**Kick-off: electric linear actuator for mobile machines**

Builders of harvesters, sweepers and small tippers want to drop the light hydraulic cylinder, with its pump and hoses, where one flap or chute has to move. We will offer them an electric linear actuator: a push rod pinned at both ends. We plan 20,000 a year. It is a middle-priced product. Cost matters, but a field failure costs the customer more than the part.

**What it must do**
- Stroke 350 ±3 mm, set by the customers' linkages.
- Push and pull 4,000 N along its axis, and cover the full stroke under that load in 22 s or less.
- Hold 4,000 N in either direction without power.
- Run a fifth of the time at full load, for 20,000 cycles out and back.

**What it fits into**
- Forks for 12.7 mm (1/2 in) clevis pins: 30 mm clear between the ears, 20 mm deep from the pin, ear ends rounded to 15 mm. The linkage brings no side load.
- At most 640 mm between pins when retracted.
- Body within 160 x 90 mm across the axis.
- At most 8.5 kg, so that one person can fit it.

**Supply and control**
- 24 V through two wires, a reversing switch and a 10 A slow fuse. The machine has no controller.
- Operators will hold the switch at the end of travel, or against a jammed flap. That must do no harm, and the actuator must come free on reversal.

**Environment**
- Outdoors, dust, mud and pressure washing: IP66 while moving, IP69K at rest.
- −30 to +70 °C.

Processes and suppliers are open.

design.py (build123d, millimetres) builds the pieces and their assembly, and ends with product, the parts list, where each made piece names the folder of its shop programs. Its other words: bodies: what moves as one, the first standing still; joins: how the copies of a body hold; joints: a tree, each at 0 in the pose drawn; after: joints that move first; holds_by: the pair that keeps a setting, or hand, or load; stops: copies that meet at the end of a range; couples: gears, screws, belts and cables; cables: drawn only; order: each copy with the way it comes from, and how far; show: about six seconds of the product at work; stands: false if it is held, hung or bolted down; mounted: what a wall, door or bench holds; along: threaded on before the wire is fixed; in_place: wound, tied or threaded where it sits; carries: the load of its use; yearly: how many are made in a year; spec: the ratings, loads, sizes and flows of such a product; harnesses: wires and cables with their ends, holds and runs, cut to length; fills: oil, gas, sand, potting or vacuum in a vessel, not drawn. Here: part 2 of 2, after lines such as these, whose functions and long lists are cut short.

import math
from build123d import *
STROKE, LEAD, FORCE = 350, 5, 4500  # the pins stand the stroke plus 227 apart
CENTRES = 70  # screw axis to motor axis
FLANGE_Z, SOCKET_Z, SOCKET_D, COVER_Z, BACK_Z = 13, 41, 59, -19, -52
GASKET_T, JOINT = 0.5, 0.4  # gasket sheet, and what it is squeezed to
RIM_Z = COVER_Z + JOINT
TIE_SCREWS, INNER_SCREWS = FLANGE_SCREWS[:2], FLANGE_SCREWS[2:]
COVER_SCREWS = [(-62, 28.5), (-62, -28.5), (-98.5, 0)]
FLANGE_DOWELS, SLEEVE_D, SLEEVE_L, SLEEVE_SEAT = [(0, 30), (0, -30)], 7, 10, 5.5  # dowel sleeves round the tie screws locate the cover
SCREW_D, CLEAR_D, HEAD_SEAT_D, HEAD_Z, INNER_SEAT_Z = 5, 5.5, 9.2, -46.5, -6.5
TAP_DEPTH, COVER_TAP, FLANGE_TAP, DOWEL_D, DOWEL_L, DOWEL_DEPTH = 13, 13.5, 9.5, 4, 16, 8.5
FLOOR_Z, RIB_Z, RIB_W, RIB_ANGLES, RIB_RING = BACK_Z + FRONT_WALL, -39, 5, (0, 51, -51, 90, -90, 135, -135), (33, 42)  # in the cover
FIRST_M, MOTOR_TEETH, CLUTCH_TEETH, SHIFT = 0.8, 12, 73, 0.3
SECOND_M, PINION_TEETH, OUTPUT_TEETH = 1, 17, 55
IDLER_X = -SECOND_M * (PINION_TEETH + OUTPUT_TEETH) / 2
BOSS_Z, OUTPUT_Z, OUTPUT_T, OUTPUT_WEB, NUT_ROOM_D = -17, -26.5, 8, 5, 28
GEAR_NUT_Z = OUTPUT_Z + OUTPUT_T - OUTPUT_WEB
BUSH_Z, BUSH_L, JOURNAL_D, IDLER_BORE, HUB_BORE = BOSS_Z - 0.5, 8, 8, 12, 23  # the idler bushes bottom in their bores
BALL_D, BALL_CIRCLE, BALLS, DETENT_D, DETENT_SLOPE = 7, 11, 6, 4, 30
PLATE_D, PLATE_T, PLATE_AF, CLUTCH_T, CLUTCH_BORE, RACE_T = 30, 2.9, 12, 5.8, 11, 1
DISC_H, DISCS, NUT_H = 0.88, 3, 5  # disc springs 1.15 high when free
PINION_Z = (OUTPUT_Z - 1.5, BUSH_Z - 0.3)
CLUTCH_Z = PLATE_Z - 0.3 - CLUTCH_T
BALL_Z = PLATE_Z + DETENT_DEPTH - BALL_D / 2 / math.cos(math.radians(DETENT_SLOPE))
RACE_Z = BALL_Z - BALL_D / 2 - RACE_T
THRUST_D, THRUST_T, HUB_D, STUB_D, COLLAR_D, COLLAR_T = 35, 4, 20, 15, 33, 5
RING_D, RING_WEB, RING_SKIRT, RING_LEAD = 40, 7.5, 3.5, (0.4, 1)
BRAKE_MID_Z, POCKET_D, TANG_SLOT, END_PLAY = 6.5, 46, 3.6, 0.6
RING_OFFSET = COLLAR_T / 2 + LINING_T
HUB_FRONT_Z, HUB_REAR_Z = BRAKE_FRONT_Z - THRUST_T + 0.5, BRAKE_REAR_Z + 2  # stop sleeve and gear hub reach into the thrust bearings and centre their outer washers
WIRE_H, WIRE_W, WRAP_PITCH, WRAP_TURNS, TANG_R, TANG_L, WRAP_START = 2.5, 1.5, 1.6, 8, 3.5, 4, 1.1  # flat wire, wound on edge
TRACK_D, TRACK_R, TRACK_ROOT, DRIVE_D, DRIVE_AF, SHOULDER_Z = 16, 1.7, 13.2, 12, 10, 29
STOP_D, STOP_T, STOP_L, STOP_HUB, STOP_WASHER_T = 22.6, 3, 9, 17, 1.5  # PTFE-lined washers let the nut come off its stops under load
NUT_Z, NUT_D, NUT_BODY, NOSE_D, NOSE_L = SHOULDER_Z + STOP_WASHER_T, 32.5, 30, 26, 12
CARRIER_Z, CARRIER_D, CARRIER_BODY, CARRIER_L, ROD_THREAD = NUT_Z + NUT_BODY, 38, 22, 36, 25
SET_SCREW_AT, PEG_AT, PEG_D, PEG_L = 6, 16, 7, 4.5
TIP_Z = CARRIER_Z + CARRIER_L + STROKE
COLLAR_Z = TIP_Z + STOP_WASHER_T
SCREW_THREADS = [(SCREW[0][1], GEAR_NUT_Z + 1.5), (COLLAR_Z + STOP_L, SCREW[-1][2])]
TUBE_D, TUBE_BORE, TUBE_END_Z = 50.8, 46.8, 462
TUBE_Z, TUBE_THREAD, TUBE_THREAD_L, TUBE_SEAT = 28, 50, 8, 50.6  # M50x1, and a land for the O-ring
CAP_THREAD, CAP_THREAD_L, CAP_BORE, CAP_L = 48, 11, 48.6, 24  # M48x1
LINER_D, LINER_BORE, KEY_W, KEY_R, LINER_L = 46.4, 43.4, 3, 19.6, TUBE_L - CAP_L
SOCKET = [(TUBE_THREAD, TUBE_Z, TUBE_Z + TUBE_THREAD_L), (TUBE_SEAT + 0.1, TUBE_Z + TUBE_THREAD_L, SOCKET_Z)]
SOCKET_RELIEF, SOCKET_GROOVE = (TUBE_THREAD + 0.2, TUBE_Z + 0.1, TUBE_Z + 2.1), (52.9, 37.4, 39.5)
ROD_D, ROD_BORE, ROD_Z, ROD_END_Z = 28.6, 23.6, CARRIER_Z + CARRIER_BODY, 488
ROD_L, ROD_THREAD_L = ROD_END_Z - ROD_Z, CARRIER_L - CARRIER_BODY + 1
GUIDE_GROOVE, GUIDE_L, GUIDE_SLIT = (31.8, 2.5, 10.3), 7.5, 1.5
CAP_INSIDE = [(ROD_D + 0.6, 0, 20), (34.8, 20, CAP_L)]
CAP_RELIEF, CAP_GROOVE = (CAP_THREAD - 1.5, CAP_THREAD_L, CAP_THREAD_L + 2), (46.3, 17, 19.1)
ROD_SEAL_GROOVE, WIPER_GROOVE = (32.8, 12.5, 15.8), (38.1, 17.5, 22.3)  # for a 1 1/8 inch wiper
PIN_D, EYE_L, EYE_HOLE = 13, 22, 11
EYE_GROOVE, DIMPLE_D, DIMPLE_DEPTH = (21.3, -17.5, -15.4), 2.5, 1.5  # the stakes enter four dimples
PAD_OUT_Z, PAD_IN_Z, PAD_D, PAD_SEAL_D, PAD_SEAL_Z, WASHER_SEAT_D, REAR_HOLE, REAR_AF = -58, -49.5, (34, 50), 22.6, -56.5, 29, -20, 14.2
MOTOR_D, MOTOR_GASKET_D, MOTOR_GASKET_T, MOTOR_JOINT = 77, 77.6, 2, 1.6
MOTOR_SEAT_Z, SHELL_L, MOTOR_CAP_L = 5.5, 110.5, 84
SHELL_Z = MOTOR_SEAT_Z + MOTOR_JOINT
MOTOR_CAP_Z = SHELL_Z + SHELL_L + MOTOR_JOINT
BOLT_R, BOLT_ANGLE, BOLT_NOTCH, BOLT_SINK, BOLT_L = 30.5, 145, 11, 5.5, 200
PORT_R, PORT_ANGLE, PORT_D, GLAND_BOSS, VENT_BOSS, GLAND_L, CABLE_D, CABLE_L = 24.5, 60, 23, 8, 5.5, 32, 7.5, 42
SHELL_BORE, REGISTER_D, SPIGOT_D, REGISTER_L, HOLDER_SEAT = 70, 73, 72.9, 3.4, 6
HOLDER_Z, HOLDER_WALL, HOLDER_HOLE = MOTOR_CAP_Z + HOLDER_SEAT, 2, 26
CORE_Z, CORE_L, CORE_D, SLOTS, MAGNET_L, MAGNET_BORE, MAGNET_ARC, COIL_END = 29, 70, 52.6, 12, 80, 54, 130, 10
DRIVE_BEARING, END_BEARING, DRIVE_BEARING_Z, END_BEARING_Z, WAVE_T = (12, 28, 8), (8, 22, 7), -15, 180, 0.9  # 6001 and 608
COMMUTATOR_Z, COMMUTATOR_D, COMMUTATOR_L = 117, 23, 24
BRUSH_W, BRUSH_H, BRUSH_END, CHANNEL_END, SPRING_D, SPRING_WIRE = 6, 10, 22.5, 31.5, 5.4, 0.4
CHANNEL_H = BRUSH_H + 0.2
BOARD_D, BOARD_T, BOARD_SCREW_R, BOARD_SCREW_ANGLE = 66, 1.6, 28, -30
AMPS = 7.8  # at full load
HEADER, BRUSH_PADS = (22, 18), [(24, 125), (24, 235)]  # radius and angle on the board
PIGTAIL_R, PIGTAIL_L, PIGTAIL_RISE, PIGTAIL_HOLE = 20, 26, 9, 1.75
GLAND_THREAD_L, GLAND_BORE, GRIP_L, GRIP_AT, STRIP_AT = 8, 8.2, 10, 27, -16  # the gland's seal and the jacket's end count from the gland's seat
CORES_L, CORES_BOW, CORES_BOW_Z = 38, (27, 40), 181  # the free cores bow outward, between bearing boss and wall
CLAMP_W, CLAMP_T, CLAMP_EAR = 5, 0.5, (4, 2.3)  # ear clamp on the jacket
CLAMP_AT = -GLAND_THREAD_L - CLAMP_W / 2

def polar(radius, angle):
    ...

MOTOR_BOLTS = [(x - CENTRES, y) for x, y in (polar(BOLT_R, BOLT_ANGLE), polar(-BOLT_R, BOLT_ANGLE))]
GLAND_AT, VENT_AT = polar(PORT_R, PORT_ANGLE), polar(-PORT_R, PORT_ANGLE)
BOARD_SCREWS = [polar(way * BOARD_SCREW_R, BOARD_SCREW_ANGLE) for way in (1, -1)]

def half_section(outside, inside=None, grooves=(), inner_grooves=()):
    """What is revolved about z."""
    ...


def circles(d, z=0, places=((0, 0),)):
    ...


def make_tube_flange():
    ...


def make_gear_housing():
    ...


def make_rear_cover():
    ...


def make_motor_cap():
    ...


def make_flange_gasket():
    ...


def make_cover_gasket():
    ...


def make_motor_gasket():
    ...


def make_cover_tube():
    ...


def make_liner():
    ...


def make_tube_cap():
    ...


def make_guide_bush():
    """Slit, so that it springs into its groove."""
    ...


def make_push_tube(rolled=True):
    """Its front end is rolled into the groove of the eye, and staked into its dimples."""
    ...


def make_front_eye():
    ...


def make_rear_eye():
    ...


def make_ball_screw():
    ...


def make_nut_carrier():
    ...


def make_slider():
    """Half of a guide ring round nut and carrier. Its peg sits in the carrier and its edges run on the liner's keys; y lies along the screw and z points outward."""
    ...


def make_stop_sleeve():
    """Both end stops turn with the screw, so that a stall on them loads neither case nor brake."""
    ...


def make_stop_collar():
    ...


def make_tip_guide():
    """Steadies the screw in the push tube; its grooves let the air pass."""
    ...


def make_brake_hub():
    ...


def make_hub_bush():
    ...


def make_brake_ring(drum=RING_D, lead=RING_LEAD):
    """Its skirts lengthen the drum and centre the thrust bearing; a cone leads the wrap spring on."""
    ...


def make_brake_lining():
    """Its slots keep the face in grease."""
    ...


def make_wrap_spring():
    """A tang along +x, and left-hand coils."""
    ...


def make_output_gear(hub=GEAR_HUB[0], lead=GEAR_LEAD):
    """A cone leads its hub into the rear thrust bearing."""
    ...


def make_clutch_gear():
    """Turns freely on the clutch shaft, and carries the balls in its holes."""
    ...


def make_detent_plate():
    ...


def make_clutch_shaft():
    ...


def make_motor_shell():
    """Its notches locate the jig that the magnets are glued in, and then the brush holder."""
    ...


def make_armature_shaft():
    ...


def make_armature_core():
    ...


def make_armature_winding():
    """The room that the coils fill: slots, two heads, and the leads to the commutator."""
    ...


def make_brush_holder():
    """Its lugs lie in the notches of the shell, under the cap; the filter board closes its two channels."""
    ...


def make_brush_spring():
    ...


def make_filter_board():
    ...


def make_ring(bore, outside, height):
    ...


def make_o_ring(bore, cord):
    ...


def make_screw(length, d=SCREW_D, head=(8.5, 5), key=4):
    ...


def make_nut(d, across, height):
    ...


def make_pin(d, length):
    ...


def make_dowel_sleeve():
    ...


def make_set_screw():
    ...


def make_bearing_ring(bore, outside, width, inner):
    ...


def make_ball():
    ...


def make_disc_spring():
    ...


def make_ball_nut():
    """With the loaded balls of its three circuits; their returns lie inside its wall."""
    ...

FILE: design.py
def make_wiper():
    (d, start, end), neck = WIPER_GROOVE, CAP_INSIDE[1][0] / 2 - 0.1
    with BuildPart() as part:
        with BuildSketch(Plane.XZ):
            Polygon((15.2, start), (d / 2, start), (d / 2, end), (neck, end), (neck, CAP_L - 0.5), (ROD_D / 2 + 0.6, CAP_L + 1),
                    (ROD_D / 2 - 0.15, CAP_L + 1), (15.2, end - 1), align=None)
        revolve(axis=Axis.Z)
    return part.part


def make_magnet():
    with BuildPart() as part:
        with BuildSketch(Plane.XZ):
            with Locations((MAGNET_BORE / 2, 0)):
                Rectangle((SHELL_BORE - MAGNET_BORE) / 2 - 0.03, MAGNET_L, align=(Align.MIN, Align.CENTER))
        revolve(axis=Axis.Z, revolution_arc=MAGNET_ARC)
    return part.part


def make_commutator():
    with BuildPart() as part:
        revolve(half_section([(COMMUTATOR_D + 4.5, 0, 4), (COMMUTATOR_D, 4, COMMUTATOR_L)], [(10, 0, COMMUTATOR_L)]), Axis.Z)
        with Locations((0, 0, COMMUTATOR_L / 2)), PolarLocations(COMMUTATOR_D / 2 + 1, SLOTS, 180 / SLOTS):
            Box(3.6, 0.5, COMMUTATOR_L, mode=Mode.SUBTRACT)
    return part.part


def make_brush():
    with BuildPart() as part:
        with BuildSketch():
            Rectangle(BRUSH_W, BRUSH_END, align=(Align.CENTER, Align.MIN))
            Circle(COMMUTATOR_D / 2, mode=Mode.SUBTRACT)
        extrude(amount=BRUSH_H)
    return part.part


def make_gland():
    with BuildPart() as part:
        extrude(circles(16), -GLAND_THREAD_L)
        extrude(circles(21), 2)
        with BuildSketch(Plane.XY.offset(2)):
            RegularPolygon(9.5, 6, major_radius=False)
        extrude(amount=6)
        extrude(circles(18, 8), GLAND_L - 8)
        fillet(part.edges().sort_by(Axis.Z)[-1], 4.5)
        with BuildSketch(Plane.XY.offset(11)):
            RegularPolygon(9.5, 6, major_radius=False)
            Circle(10.5, mode=Mode.INTERSECT)
        extrude(amount=13)
        Hole(CABLE_D / 2)  # its seal, drawn shut on the jacket
        extrude(circles(GLAND_BORE, -GLAND_THREAD_L), GLAND_THREAD_L + GRIP_AT - GRIP_L / 2, mode=Mode.SUBTRACT)
    return part.part


def make_cable_stop():
    """An ear clamp, pinched onto the jacket. It bears on the gland's inner end: that sets the slack of the cores, and keeps a pull off the plug."""
    with BuildPart() as part:
        with BuildSketch():
            for wall, mode in ((CLAMP_T, Mode.ADD), (0, Mode.SUBTRACT)):
                Circle(CABLE_D / 2 + wall, mode=mode)
                with Locations(((CABLE_D + CLAMP_EAR[1]) / 2, 0)):
                    RectangleRounded(CLAMP_EAR[1] + 2 * wall, CLAMP_EAR[0] + 2 * (wall - CLAMP_T), 0.5 + wall, mode=mode)
        extrude(amount=-CLAMP_W)
    return part.part


def make_vent():
    with BuildPart() as part:
        extrude(circles(PORT_D - 1.5), 2)
        fillet(part.edges().sort_by(Axis.Z)[-1], 0.8)
        extrude(circles(12), -8)
        extrude(circles(7), -8, mode=Mode.SUBTRACT)
    return part.part



AXIS = Pos(0, 0, MOTOR_GASKET_D / 2) * Rot(X=90)
IDLER, ROTOR = AXIS * Pos(IDLER_X, 0), AXIS * Pos(-CENTRES, 0)
STATOR = ROTOR * Rot(Z=BOLT_ANGLE)
FLIP, HALF_TURNS = Rot(X=180), (Rot(Z=0), Rot(Z=180))
BRAKE_SIDES = [AXIS * Pos(Z=BRAKE_MID_Z) * side for side in (Rot(), FLIP)]
TUBE_CAP_Z, CAP_FACE_Z, BOARD_Z = TUBE_END_Z - CAP_L, MOTOR_CAP_Z + MOTOR_CAP_L, HOLDER_Z + CHANNEL_H
BOLT_SEAT_Z, BRUSH_Z = CAP_FACE_Z - BOLT_SINK, HOLDER_Z + CHANNEL_H / 2
GLAND = STATOR * Pos(*GLAND_AT, CAP_FACE_Z + GLAND_BOSS)


def middle(groove):
    return (groove[1] + groove[2]) / 2


if __name__ == "__main__":
    lock_nut, screw_seal, dowel, idler_bush = make_nut(10, 16, NUT_H), make_ring(5.2, 9, 1), make_pin(DOWEL_D, DOWEL_L), make_ring(JOURNAL_D, IDLER_BORE + 0.03, BUSH_L)
    ring, lining, wrap, thrust = make_brake_ring(), make_brake_lining(), make_wrap_spring(), make_ring(HUB_D, THRUST_D, THRUST_T)
    slider, magnet, brush, spring, gasket, disc, ball = make_slider(), make_magnet(), make_brush(), make_brush_spring(), make_motor_gasket(), make_disc_spring(), make_ball()
    assembly = Compound(children=[
        AXIS * make_gear_housing(),  # Gear housing-1
        AXIS * make_tube_flange(),  # Tube flange-1
        AXIS * make_rear_cover(),  # Rear cover-1
        AXIS * Pos(Z=(JOINT - GASKET_T) / 2) * make_flange_gasket(),  # Flange gasket-1
        AXIS * Pos(Z=COVER_Z + (JOINT - GASKET_T) / 2) * make_cover_gasket(),  # Cover gasket-1
        *[AXIS * Pos(x, y, (JOINT - DOWEL_L) / 2) * dowel for x, y in FLANGE_DOWELS],  # Dowel
        *[AXIS * Pos(x, y, RIM_Z - (JOINT + SLEEVE_L) / 2) * make_dowel_sleeve() for x, y in TIE_SCREWS],  # Dowel sleeve
        *[AXIS * Pos(x, y, HEAD_Z) * FLIP * make_screw(55) for x, y in TIE_SCREWS],  # Tie screw
        *[AXIS * Pos(x, y, HEAD_Z) * FLIP * make_screw(40) for x, y in COVER_SCREWS],  # Cover screw
        *[AXIS * Pos(x, y, INNER_SEAT_Z - 1) * FLIP * make_screw(16) for x, y in INNER_SCREWS],  # Flange screw
        *[AXIS * Pos(x, y, z) * screw_seal for places, z in ((INNER_SCREWS, INNER_SEAT_Z - 1), (MOTOR_BOLTS, BOLT_SEAT_Z)) for x, y in places],  # Sealing washer
        AXIS * Pos(Z=PAD_OUT_Z) * make_rear_eye(),  # Rear eye-1
        AXIS * Pos(Z=(PAD_OUT_Z + PAD_SEAL_Z) / 2) * make_o_ring(18, 2),  # Pad O-ring-1
        AXIS * Pos(Z=PAD_IN_Z) * make_ring(15, 28, 2.5),  # Eye washer-1
        AXIS * Pos(Z=PAD_IN_Z + 2.5) * make_nut(14, 21, 7),  # Eye nut-1
        AXIS * Pos(Z=TUBE_Z) * make_cover_tube(),  # Cover tube-1
        AXIS * Pos(Z=middle(SOCKET_GROOVE)) * make_o_ring(50, 1.5),  # Socket O-ring-1
        AXIS * Pos(Z=TUBE_Z) * make_liner(),  # Liner-1
        AXIS * Pos(Z=TUBE_CAP_Z) * make_tube_cap(),  # Tube cap-1
        AXIS * Pos(Z=TUBE_CAP_Z + middle(GUIDE_GROOVE) - GUIDE_L / 2) * make_guide_bush(),  # Guide bush-1
        AXIS * Pos(Z=TUBE_CAP_Z + middle(CAP_GROOVE)) * make_o_ring(46, 1.5),  # Cap O-ring-1
        AXIS * Pos(Z=TUBE_CAP_Z + middle(ROD_SEAL_GROOVE)) * make_o_ring(28, 2.5),  # Rod seal-1
        AXIS * Pos(Z=TUBE_CAP_Z) * make_wiper(),  # Wiper-1
        AXIS * Pos(Z=ROD_Z) * make_push_tube(),  # Push tube-1
        AXIS * Pos(Z=ROD_END_Z) * make_front_eye(),  # Front eye-1
        AXIS * Pos(Z=ROD_END_Z + middle(EYE_GROOVE)) * make_o_ring(21, 1.5),  # Eye O-ring-1
        AXIS * Pos(Z=NUT_Z) * make_ball_nut(),  # Ball nut-1
        AXIS * Pos(Z=CARRIER_Z) * make_nut_carrier(),  # Nut carrier-1
        AXIS * Pos(0, NOSE_D / 2 + 5, CARRIER_Z + SET_SCREW_AT) * Rot(X=-90) * make_set_screw(),  # Set screw-1
        *[AXIS * Pos(Z=NUT_Z) * turn * Plane.YZ.location * slider for turn in HALF_TURNS],  # Slider
        AXIS * make_ball_screw(),  # Ball screw-1
        AXIS * Pos(Z=HUB_FRONT_Z) * make_stop_sleeve(),  # Stop sleeve-1
        AXIS * Pos(Z=SHOULDER_Z) * make_ring(16.25, 30, STOP_WASHER_T),  # Rear stop washer-1
        AXIS * Pos(Z=TIP_Z) * make_ring(10.25, 20, STOP_WASHER_T),  # Front stop washer-1
        AXIS * Pos(Z=COLLAR_Z) * make_stop_collar(),  # Stop collar-1
        AXIS * Pos(Z=COLLAR_Z + STOP_T + 0.25) * make_tip_guide(),  # Tip guide-1
        AXIS * Pos(Z=COLLAR_Z + STOP_L) * make_ring(10.5, 20, 2),  # Tip washer-1
        *[place * lock_nut for place in (AXIS * Pos(Z=COLLAR_Z + STOP_L + 2), AXIS * Pos(Z=GEAR_NUT_Z - NUT_H), IDLER * Pos(Z=RACE_Z - DISCS * DISC_H - NUT_H))],  # Lock nut
        AXIS * make_brake_hub(),  # Brake hub-1
        *[side * Pos(Z=COLLAR_T / 2) * lining for side in BRAKE_SIDES],  # Brake lining
        *[side * Pos(Z=RING_OFFSET) * ring for side in BRAKE_SIDES],  # Brake ring
        *[side * Pos(Z=WRAP_START) * wrap for side in BRAKE_SIDES],  # Wrap spring
        *[side * Pos(Z=RING_OFFSET + RING_WEB) * thrust for side in BRAKE_SIDES],  # Thrust bearing
        AXIS * Pos(Z=BOSS_Z) * make_hub_bush(),  # Hub bush-1
        AXIS * Pos(Z=OUTPUT_Z) * make_output_gear(),  # Output gear-1
        *[IDLER * Pos(Z=z) * idler_bush for z in (BUSH_Z, FLOOR_Z - BUSH_L)],  # Idler bush
        IDLER * make_clutch_shaft(),  # Clutch shaft-1
        IDLER * Pos(Z=RACE_Z) * make_ring(10.1, 24, RACE_T),  # Ball race-1
        IDLER * Pos(Z=CLUTCH_Z) * make_clutch_gear(),  # Clutch gear-1
        *[IDLER * Pos(*polar(BALL_CIRCLE, 360 * k / BALLS), BALL_Z) * ball for k in range(BALLS)],  # Clutch ball
        IDLER * Pos(Z=PINION_Z[0]) * FLIP * make_detent_plate(),  # Detent plate-1
        *[IDLER * Pos(Z=RACE_Z - (k + 1 - k % 2) * DISC_H) * (FLIP if k % 2 else Rot()) * disc for k in range(DISCS)],  # Disc spring
        STATOR * Pos(Z=SHELL_Z) * make_motor_shell(),  # Motor shell-1
        *[STATOR * Pos(Z=z - (MOTOR_JOINT + MOTOR_GASKET_T) / 2) * gasket for z in (SHELL_Z, MOTOR_CAP_Z)],  # Motor gasket
        *[STATOR * turn * Rot(Z=90 - MAGNET_ARC / 2) * Pos(Z=CORE_Z + CORE_L / 2) * magnet for turn in HALF_TURNS],  # Magnet
        STATOR * Pos(Z=MOTOR_CAP_Z) * make_motor_cap(),  # Motor cap-1
        *[AXIS * Pos(x, y, BOLT_SEAT_Z + 1) * make_screw(BOLT_L) for x, y in MOTOR_BOLTS],  # Through bolt
        ROTOR * make_armature_shaft(),  # Armature shaft-1
        ROTOR * Pos(Z=CORE_Z) * make_armature_core(),  # Armature core-1
        ROTOR * Pos(Z=CORE_Z) * make_armature_winding(),  # Armature winding-1
        ROTOR * Pos(Z=COMMUTATOR_Z) * make_commutator(),  # Commutator-1
        ROTOR * Pos(Z=DRIVE_BEARING_Z) * make_bearing_ring(*DRIVE_BEARING, True),  # Drive bearing inner-1
        ROTOR * Pos(Z=DRIVE_BEARING_Z) * make_bearing_ring(*DRIVE_BEARING, False),  # Drive bearing outer-1
        ROTOR * Pos(Z=END_BEARING_Z) * make_bearing_ring(*END_BEARING, True),  # End bearing inner-1
        ROTOR * Pos(Z=END_BEARING_Z) * make_bearing_ring(*END_BEARING, False),  # End bearing outer-1
        ROTOR * Pos(Z=END_BEARING_Z + END_BEARING[2]) * make_ring(16, 21.6, WAVE_T),  # Wave washer-1
        STATOR * Pos(Z=HOLDER_Z) * make_brush_holder(),  # Brush holder-1
        *[STATOR * turn * Pos(Z=BRUSH_Z - BRUSH_H / 2) * brush for turn in HALF_TURNS],  # Brush
        *[STATOR * turn * Pos(0, BRUSH_END, BRUSH_Z) * Rot(X=-90) * spring for turn in HALF_TURNS],  # Brush spring
        STATOR * Pos(Z=BOARD_Z) * make_filter_board(),  # Filter board-1
        *[STATOR * Pos(x, y, BOARD_Z + BOARD_T) * make_screw(9.5, 2.9, (5.5, 2.4), 2) for x, y in BOARD_SCREWS],  # Board screw
        GLAND * make_gland(),  # Cable gland-1
        GLAND * Pos(Z=-GLAND_THREAD_L) * make_cable_stop(),  # Cable stop-1
        STATOR * Pos(*VENT_AT, CAP_FACE_Z + VENT_BOSS) * make_vent(),  # Vent-1
    ])

FRONT, REAR = [0, -1, 0], [0, 1, 0]
TURNS = 360 * STROKE / LEAD
RATIO = CLUTCH_TEETH / MOTOR_TEETH * OUTPUT_TEETH / PINION_TEETH
CORES = [("SUPPLY", "1", "red"), ("RETURN", "2", "black")]  # net, pin and colour; plus on red extends the rod
BLACK, STAINLESS = "#17171a paint", {"material": "stainless steel 304", "finish": "stainless steel"}


def at(frame, x=0, y=0, z=0):
    return [round(v, 2) for v in (frame * Pos(x, y, z)).position]


def copies(name, count):
    return [f"{name}-{k + 1}" for k in range(count)]


def made(name, material, finish, **more):
    return {name: {"folder": name.lower().replace(" ", "_"), "material": material, "finish": finish, **more}}


def thread(male, d, pitch, start, end, place=(0, 0)):
    return {"male": male, "d": d, "pitch": pitch, "from": [*place, start], "to": [*place, end]}


def put(names, side=FRONT, travel=60, **more):
    return {"put": names if isinstance(names, list) else [names], "from": side, "travel": travel, **more}


def pigtail(k, net):
    """A brush's own lead, copper rope in a PTFE sleeve. It rises through its slot, and arches over to its pad with slack for the brush's wear."""
    root, pad = polar(PIGTAIL_R, 180 * k - 90), polar(*BRUSH_PADS[k - 1])
    crown = at(STATOR, *((a + b) / 2 for a, b in zip(root, pad)), BOARD_Z + BOARD_T + PIGTAIL_RISE)
    return {"name": f"Pigtail {k}", "after": f"Brush-{k}",
            "ends": {"brush": {"on": f"Brush-{k}", "by": "lead", "at": at(STATOR, *root, BRUSH_Z + BRUSH_H / 2), "out": FRONT},
                     "pad": {"board": "Filter board-1", "ref": f"J{k + 1}", "after": "Board screw-1"}},
            "runs": [["brush", PIGTAIL_L, crown, "pad"]],
            "wires": [[net, "brush.1", "pad.1", "1 mm2 PTFE flex white", AMPS]]}


product = {
    "name": "Electric linear actuator",
    "yearly": 20000,
    "pieces": {
        **made("Gear housing", "aluminium A380", BLACK), **made("Rear cover", "aluminium A380", BLACK),
        **made("Tube flange", "aluminium A380", BLACK, threads=[thread(False, TUBE_THREAD, 1, SOCKET_RELIEF[2], SOCKET[0][2])]),
        **made("Cover tube", "mild steel S235", BLACK, threads=[thread(True, TUBE_THREAD, 1, 0, TUBE_THREAD_L), thread(False, CAP_THREAD, 1, LINER_L, LINER_L + CAP_THREAD_L)]),
        **made("Tube cap", "aluminium 6061-T6", "#26262b paint", threads=[thread(True, CAP_THREAD, 1, 0, CAP_THREAD_L)]),
        **made("Motor cap", "aluminium A380", BLACK), **made("Motor shell", "mild steel S235", BLACK), **made("Motor gasket", "rubber NBR", "#4f9fb8 rubber"),
        **made("Flange gasket", "rubber NBR", "black rubber"), **made("Cover gasket", "rubber NBR", "black rubber"),
        **made("Liner", "aluminium 6063-T6", "aluminium"), **made("Guide bush", "acetal (POM)", "white plastic", flexible=True),
        **made("Push tube", "stainless steel 304", "polished stainless steel", set=True, threads=[thread(False, ROD_THREAD, 1, 0, ROD_THREAD_L)]),
        **made("Front eye", "steel C45", "blackened steel"), **made("Rear eye", "steel C45", "blackened steel"),
        **made("Nut carrier", "free-cutting steel 11SMnPb30", "steel", threads=[thread(True, ROD_THREAD, 1, CARRIER_BODY + 2, CARRIER_L)]),
        **made("Slider", "acetal (POM)", "white plastic"), **made("Tip guide", "acetal (POM)", "white plastic"),
        **made("Stop sleeve", "sintered steel", "steel"), **made("Stop collar", "sintered steel", "steel"),
        **made("Brake hub", "alloy steel 42CrMo4", "steel"), **made("Brake ring", "sintered steel", "steel"), **made("Hub bush", "sintered bronze", "bronze"),
        **made("Brake lining", "sintered bronze", "bronze"), **made("Wrap spring", "spring steel", "steel", flexible=True),
        **made("Output gear", "sintered steel", "steel"), **made("Clutch gear", "sintered steel", "steel"), **made("Detent plate", "case-hardening steel 16MnCr5", "steel"),
        **made("Clutch shaft", "case-hardening steel 16MnCr5", "steel"), **made("Armature shaft", "alloy steel 42CrMo4", "steel"),
        **made("Armature core", "electrical steel M800-65A", "steel"), **made("Armature winding", "copper winding", "copper"),
        **made("Brush holder", "PBT-GF30 V0", "black plastic"), **made("Brush spring", "stainless steel 304", "stainless steel"),
        **made("Filter board", "FR4", "green plastic"),
        "Ball screw": {"bought": "rolled ball screw 16 x 5 right hand, T7, track 58 HRC, ends machined, sold with its nut", "material": "alloy steel 42CrMo4", "finish": "steel",
                       "threads": [thread(True, 10, 1, *span) for span in SCREW_THREADS]},
        "Ball nut": {"bought": "ball nut 16 x 5 right hand, nose M26x1.5, 7.6 kN", "material": "bearing steel 100Cr6", "finish": "steel", "grams": 160,
                     "threads": [thread(True, NOSE_D, 1.5, NUT_BODY, NUT_BODY + NOSE_L)]},
        "Thrust bearing": {"bought": "needle thrust bearing AXK2035 with two AS washers", "material": "bearing steel 100Cr6", "finish": "steel"},
        "Rear stop washer": {"bought": "PTFE-lined steel thrust washer 16 x 30 x 1.5, friction 0.04 to 0.08", "material": "steel DC01", "finish": "dark grey plastic"},
        "Front stop washer": {"bought": "PTFE-lined steel thrust washer 10 x 20 x 1.5, friction 0.04 to 0.08", "material": "steel DC01", "finish": "dark grey plastic"},
        "Ball race": {"bought": "hardened thrust washer AS1024", "material": "bearing steel 100Cr6", "finish": "steel"},
        "Idler bush": {"bought": "sintered bronze bush 8 x 12 x 8", "material": "sintered bronze", "finish": "bronze"},
        "Drive bearing inner": {"bought": "BEARING 6001"}, "Drive bearing outer": {"bought": "BEARING 6001"},
        "End bearing inner": {"bought": "BEARING 608"}, "End bearing outer": {"bought": "BEARING 608"},
        "Wave washer": {"bought": "wave spring washer 16 x 21.6 for a 608 bearing, free height 1.6", "material": "spring steel", "finish": "steel"},
        "Disc spring": {"bought": "disc spring DIN 2093 C20, free height 1.15", "material": "spring steel", "finish": "blackened steel"},
        "Clutch ball": {"bought": "BALL 7"}, "Dowel": {"bought": "ISO2338 4x16"}, "Set screw": {"bought": "ISO4026 M4x5"},
        "Dowel sleeve": {"bought": "hollow dowel 7 x 5.3 x 10", "material": "steel C45", "finish": "steel"},
        "Tie screw": {"bought": "ISO4762 M5x55", **STAINLESS}, "Cover screw": {"bought": "ISO4762 M5x40", **STAINLESS}, "Flange screw": {"bought": "ISO4762 M5x16", **STAINLESS},
        "Through bolt": {"bought": f"through bolt M5 x {BOLT_L}, stainless", **STAINLESS, "threads": [thread(True, SCREW_D, 0.8, 22 - BOLT_L, -BOLT_L)]},
        "Board screw": {"bought": "TAPPING 2.9x9.5"}, "Lock nut": {"bought": "ISO4035 M10x1"}, "Eye nut": {"bought": "ISO4035 M14x1.5"}, "Tip washer": {"bought": "ISO7089 M10"},
        "Eye washer": {"bought": "ISO7089 M14"}, "Sealing washer": {"bought": "bonded sealing washer M5", **STAINLESS},
        "Pad O-ring": {"bought": "ORING 18x2", "material": "rubber NBR"},
        "Socket O-ring": {"bought": "ORING 50x1.5", "material": "rubber NBR"}, "Cap O-ring": {"bought": "ORING 46x1.5", "material": "rubber NBR"},
        "Eye O-ring": {"bought": "ORING 21x1.5", "material": "rubber NBR"}, "Rod seal": {"bought": "ORING 28x2.5", "material": "rubber NBR"},
        "Wiper": {"bought": "snap-in rod wiper 1 1/8 x 1 1/2 x 3/16 inch", "material": "rubber PU", "finish": "black rubber"},
        "Magnet": {"bought": "ferrite arc magnet 70 x 54 x 80", "material": "ferrite magnet", "finish": "dark grey plastic", "grams": 215},
        "Commutator": {"bought": "hook commutator, 12 bars, 23 x 10 x 24", "material": "copper", "finish": "copper", "grams": 40},
        "Brush": {"bought": "copper-graphite brush 6 x 10 x 11 with sleeved 1 mm2 pigtail", "material": "graphite", "finish": "dark grey plastic", "grams": 3},
        "Cable gland": {"bought": "cable gland M16x1.5 for cable 4 to 8, long dome nut, IP69K", "material": "PA6", "finish": "black plastic",
                        "threads": [thread(True, 16, 1.5, 0, -GLAND_THREAD_L)]},
        "Cable stop": {"bought": "stepless ear clamp 7 to 8.7, band 5 x 0.5", **STAINLESS},
        "Vent": {"bought": "PTFE membrane vent M12x1.5, IP69K", "material": "PA6", "finish": "#26262b plastic", "threads": [thread(True, 12, 1.5, 0, -8)]},
    },
    "bodies": {
        "frame": [],
        "armature": ["Armature shaft-1", "Armature core-1", "Armature winding-1", "Commutator-1", "Drive bearing inner-1", "End bearing inner-1"],
        # In an overload the clutch gear and its balls ratchet on the shaft
        "clutch": ["Clutch shaft-1", "Ball race-1", "Clutch gear-1", *copies("Clutch ball", BALLS), "Detent plate-1", *copies("Disc spring", DISCS), "Lock nut-3"],
        # The tip guide is free to turn on its collar
        "screw": ["Ball screw-1", "Stop sleeve-1", "Rear stop washer-1", "Brake hub-1", "Output gear-1", "Lock nut-2",
                  "Front stop washer-1", "Stop collar-1", "Tip guide-1", "Tip washer-1", "Lock nut-1"],
        "rod": ["Ball nut-1", "Nut carrier-1", "Set screw-1", *copies("Slider", 2), "Push tube-1", "Front eye-1", "Eye O-ring-1"],
        "pull brake": ["Brake ring-1", "Brake lining-1"],
        "push brake": ["Brake ring-2", "Brake lining-2"],
    },
    "joins": [
        ["Liner-1", "Cover tube-1", "glue"],  # elastic adhesive
        ["Push tube-1", "Front eye-1", "stake"],  # a rolled bead carries the pull, and four stakes in dimples keep the eye from turning
        *[[name, "Gear housing-1", "press"] for name in ("Hub bush-1", "Idler bush-1", *copies("Dowel", 2))], ["Idler bush-2", "Rear cover-1", "press"],
        *[[name, "Armature shaft-1", "press"] for name in ("Armature core-1", "Commutator-1", "Drive bearing inner-1", "End bearing inner-1")],
        ["Armature winding-1", "Armature core-1", "glue"],  # impregnating varnish
        ["Armature winding-1", "Commutator-1", "weld"],  # hooks fused to the wires
        *[[name, "Motor shell-1", "glue"] for name in copies("Magnet", 2)],
        *[[f"Brake lining-{k}", f"Brake ring-{k}", "glue"] for k in (1, 2)],  # bonded with phenolic film
        ["Rear stop washer-1", "Stop sleeve-1", "glue"],  # by its steel back
        # Thread locker
        ["Lock nut-1", "Ball screw-1", "glue"], ["Lock nut-2", "Ball screw-1", "glue"], ["Lock nut-3", "Clutch shaft-1", "glue"], ["Eye nut-1", "Rear eye-1", "glue"],
        ["Push tube-1", "Nut carrier-1", "glue"], ["Set screw-1", "Nut carrier-1", "glue"], ["Tube cap-1", "Cover tube-1", "glue"],
        *[[name, "Tube flange-1", "glue"] for name in ("Cover tube-1", *copies("Tie screw", 2), *copies("Flange screw", 2))],
        *[[name, "Gear housing-1", "glue"] for name in copies("Cover screw", 3) + copies("Through bolt", 2)],
    ],
    "joints": [
        {"name": "motor", "type": "hinge", "on": "frame", "moves": "armature", "at": at(ROTOR), "axis": REAR, "range": [0, TURNS * RATIO]},
        {"name": "idler", "type": "hinge", "on": "frame", "moves": "clutch", "at": at(IDLER, z=BOSS_Z), "axis": REAR},
        # Lining 2 holds a load that pushes, and lining 1 one that pulls; it is the load that presses them
        {"name": "spindle", "type": "hinge", "on": "frame", "moves": "screw", "at": at(AXIS), "axis": REAR, "holds_by": ["Brake lining-2", "Brake hub-1"]},
        {"name": "stroke", "type": "slide", "on": "frame", "moves": "rod", "at": at(AXIS, z=NUT_Z), "axis": FRONT, "range": [0, STROKE]},
        # Each ring turns one way only: with the screw, while the motor drives against the load on that ring
        {"name": "pull ring", "type": "hinge", "on": "frame", "moves": "pull brake", "at": at(BRAKE_SIDES[0], z=RING_OFFSET), "axis": REAR, "holds_by": ["Wrap spring-1", "Brake ring-1"]},
        {"name": "push ring", "type": "hinge", "on": "frame", "moves": "push brake", "at": at(BRAKE_SIDES[1], z=RING_OFFSET), "axis": REAR, "holds_by": ["Wrap spring-2", "Brake ring-2"]},
    ],
    "couples": [
        {"follows": "idler", "drive": "motor", "ratio": -MOTOR_TEETH / CLUTCH_TEETH, "between": ["Clutch gear-1", "Armature shaft-1"]},
        {"follows": "spindle", "drive": "idler", "ratio": -PINION_TEETH / OUTPUT_TEETH, "between": ["Output gear-1", "Clutch shaft-1"]},
        {"follows": "stroke", "drive": "spindle", "ratio": LEAD / 360, "between": ["Ball nut-1", "Ball screw-1"]},
    ],
    "stops": [
        {"joint": "stroke", "at": 0, "between": ["Ball nut-1", "Rear stop washer-1"]},
        {"joint": "stroke", "at": STROKE, "between": ["Nut carrier-1", "Front stop washer-1"]},
    ],
    "harnesses": [
        # The cable is fed in through the slack gland and out of the cap's mouth, gets its stop and its plug housing, and is plugged into the open motor
        # Then the cap slides down along it, the cable is drawn back to its stop, and the gland is tightened last
        {"name": "Supply", "after": "Cable stop-1",
         "ends": {"plug": {"board": "Filter board-1", "ref": "J1", "fitted_in_place": True},
                  "strip": {"by": "strip", "at": at(GLAND, z=STRIP_AT), "along": FRONT},
                  "supply": {"by": "open", "at": at(GLAND, z=GLAND_L + CABLE_L), "out": REAR}},
         "holds": {"gland": {"by": "Cable gland-1", "at": at(GLAND, z=GRIP_AT), "along": FRONT, "after": "Through bolt-1"},
                   "stop": {"by": "Cable stop-1", "at": at(GLAND, z=CLAMP_AT), "along": FRONT}},
         "runs": [["plug", CORES_L, at(STATOR, *polar(*CORES_BOW), CORES_BOW_Z), "strip"],
                  ["strip", CLAMP_AT - STRIP_AT, "stop", GRIP_AT - CLAMP_AT, "gland", GLAND_L + CABLE_L - GRIP_AT, "supply"]],
         "cables": [{"kind": "2x1.5 PUR cable", "d": CABLE_D, "from": "supply", "to": "strip", "cores": [[net, pin, pin, colour, AMPS] for net, pin, colour in CORES]}],
         "wires": [[net, f"strip.{pin}", f"plug.{pin}", f"1.5 mm2 flex {colour}", AMPS] for net, pin, colour in CORES]},
        pigtail(1, "BRUSH_A"), pigtail(2, "BRUSH_B"),
    ],
    "order": [
        # Each wrap spring is twisted onto its ring by its tang, over the cone
        *[{"group": f"brake {k}", "steps": [{"put": [f"Brake ring-{k}"]}, put(f"Brake lining-{k}", inner), put(f"Wrap spring-{k}", outer)]}
          for k, inner, outer in ((1, REAR, FRONT), (2, FRONT, REAR))],
        {"group": "screw", "steps": [
            {"put": ["Ball screw-1"]}, put("Stop sleeve-1", REAR, 80), put("Rear stop washer-1", FRONT, 450),
            put("Ball nut-1", FRONT, 440, lead=LEAD, at=at(AXIS)), put("Nut carrier-1", FRONT, 420), put("Set screw-1", [0, 0, 1], 20),
            *[put(name) for name in ("Front stop washer-1", "Stop collar-1", "Tip guide-1", "Tip washer-1", "Lock nut-1")],
            put("Push tube-1", FRONT, 400), put("Slider-1", [1, 0, 0], 30), put("Slider-2", [-1, 0, 0], 30)]},
        {"group": "spindle", "steps": [
            {"put": ["Tube flange-1"]}, put("Socket O-ring-1"), put("@screw", FRONT, 80), *[put(name, REAR) for name in ("Thrust bearing-1", "@brake 1", "Brake hub-1")]]},
        {"group": "armature", "steps": [
            {"put": ["Armature shaft-1"]}, put("Armature core-1", FRONT, 170), put("Commutator-1", FRONT, 80), {"put": ["Armature winding-1"], "in_place": "wound"},
            put(["Drive bearing inner-1", "Drive bearing outer-1"], REAR, 40), put(["End bearing inner-1", "End bearing outer-1"], FRONT, 20)]},
        {"group": "stator", "steps": [{"put": ["Motor shell-1"]}, put(copies("Magnet", 2), FRONT, 110)]},
        {"group": "motor cap", "steps": [
            {"put": ["Motor cap-1"]}, put("Wave washer-1", REAR, 90), put("Cable gland-1"), put("Vent-1")]},
        {"group": "clutch", "steps": [
            {"put": ["Clutch shaft-1"]}, put("Detent plate-1", REAR), put("Clutch gear-1", REAR), put(copies("Clutch ball", BALLS), REAR), put("Ball race-1", REAR),
            *[put(name, REAR) for name in copies("Disc spring", DISCS)], put("Lock nut-3", REAR)]},
        {"group": "tube", "steps": [{"put": ["Cover tube-1"]}, put("Liner-1", FRONT, 440)]},
        {"group": "tube cap", "steps": [{"put": ["Tube cap-1"]}, put("Guide bush-1", REAR), put("Rod seal-1"), put("Wiper-1"), put("Cap O-ring-1", REAR)]},
        {"group": "front eye", "steps": [{"put": ["Front eye-1"]}, put("Eye O-ring-1", REAR)]},
        {"group": "cover", "steps": [
            {"put": ["Rear cover-1"]}, put("Idler bush-2"), put("Pad O-ring-1", REAR), put("Rear eye-1", REAR), put("Eye washer-1"), put("Eye nut-1")]},
        {"put": ["@spindle"]},
        *[put(name, REAR) for name in ("@brake 2", "Thrust bearing-2", "Flange gasket-1")],
        {"group": "housing", "steps": [{"put": ["Gear housing-1"]}, put(["Hub bush-1", "Idler bush-1"], REAR), put(["Dowel-1", "Dowel-2"]), put(copies("Dowel sleeve", 2), REAR)]},
        put("@housing", REAR), put(["Sealing washer-1", "Sealing washer-2"], REAR), put(copies("Flange screw", 2), REAR),
        put("Output gear-1", REAR), put("Lock nut-2", REAR),
        put("@tube", FRONT, 500), put("@tube cap", FRONT, 90), put("@front eye"),  # the eye last, its hole parallel to the rear one
        put("Motor gasket-1"), put("@armature", FRONT, 80), put("@stator", FRONT, 200), put("Motor gasket-2", FRONT, 90),
        # The brushes drop into their open channels once the holder is round the commutator, and the board goes down over their upright pigtails
        *[put(names, FRONT, 90) for names in ("Brush holder-1", copies("Brush", 2), copies("Brush spring", 2), "Filter board-1", copies("Board screw", 2))],
        put("Cable stop-1"), put("@motor cap", FRONT, 170),  # both ride on the supply cable
        put(["Sealing washer-3", "Sealing washer-4"]), put(copies("Through bolt", 2), FRONT, 210),
        put("@clutch", REAR), put("Cover gasket-1", REAR), put("@cover", REAR), put(copies("Tie screw", 2) + copies("Cover screw", 3), REAR, 80),
    ],
    "show": [{"move": {"motor": TURNS * RATIO}, "seconds": 3, "steady": True}, {"move": {"motor": 0}, "seconds": 3, "steady": True}],
    "carries": [{"on": ["Front eye-1"], "newtons": FORCE, "way": REAR}],
    "fills": [{"in": "Tube flange-1", "of": "synthetic lithium-complex grease, NLGI 1, without solid additives", "litres": 0.015}],
    "stands": False,
    "mounted": ["Rear eye-1"],
    "spec": {
        "volts": 24, "watts": 190, "ip": 66, "size": [144, 600, 78], "grams": 7500,
        "mates": [["Front eye-1", f"clevis pin hole {PIN_D}"], ["Rear eye-1", f"clevis pin hole {PIN_D}"]],
        "work": [{"drive": "motor", "by": "motor", "out": "stroke", "travel": STROKE, "newtons": FORCE, "rated": 300}],
        "loads": [{"on": "Front eye-1", "newtons": FORCE, "way": side, "at": at(AXIS, z=ROD_END_Z + EYE_HOLE)} for side in (FRONT, REAR)],
    },
}
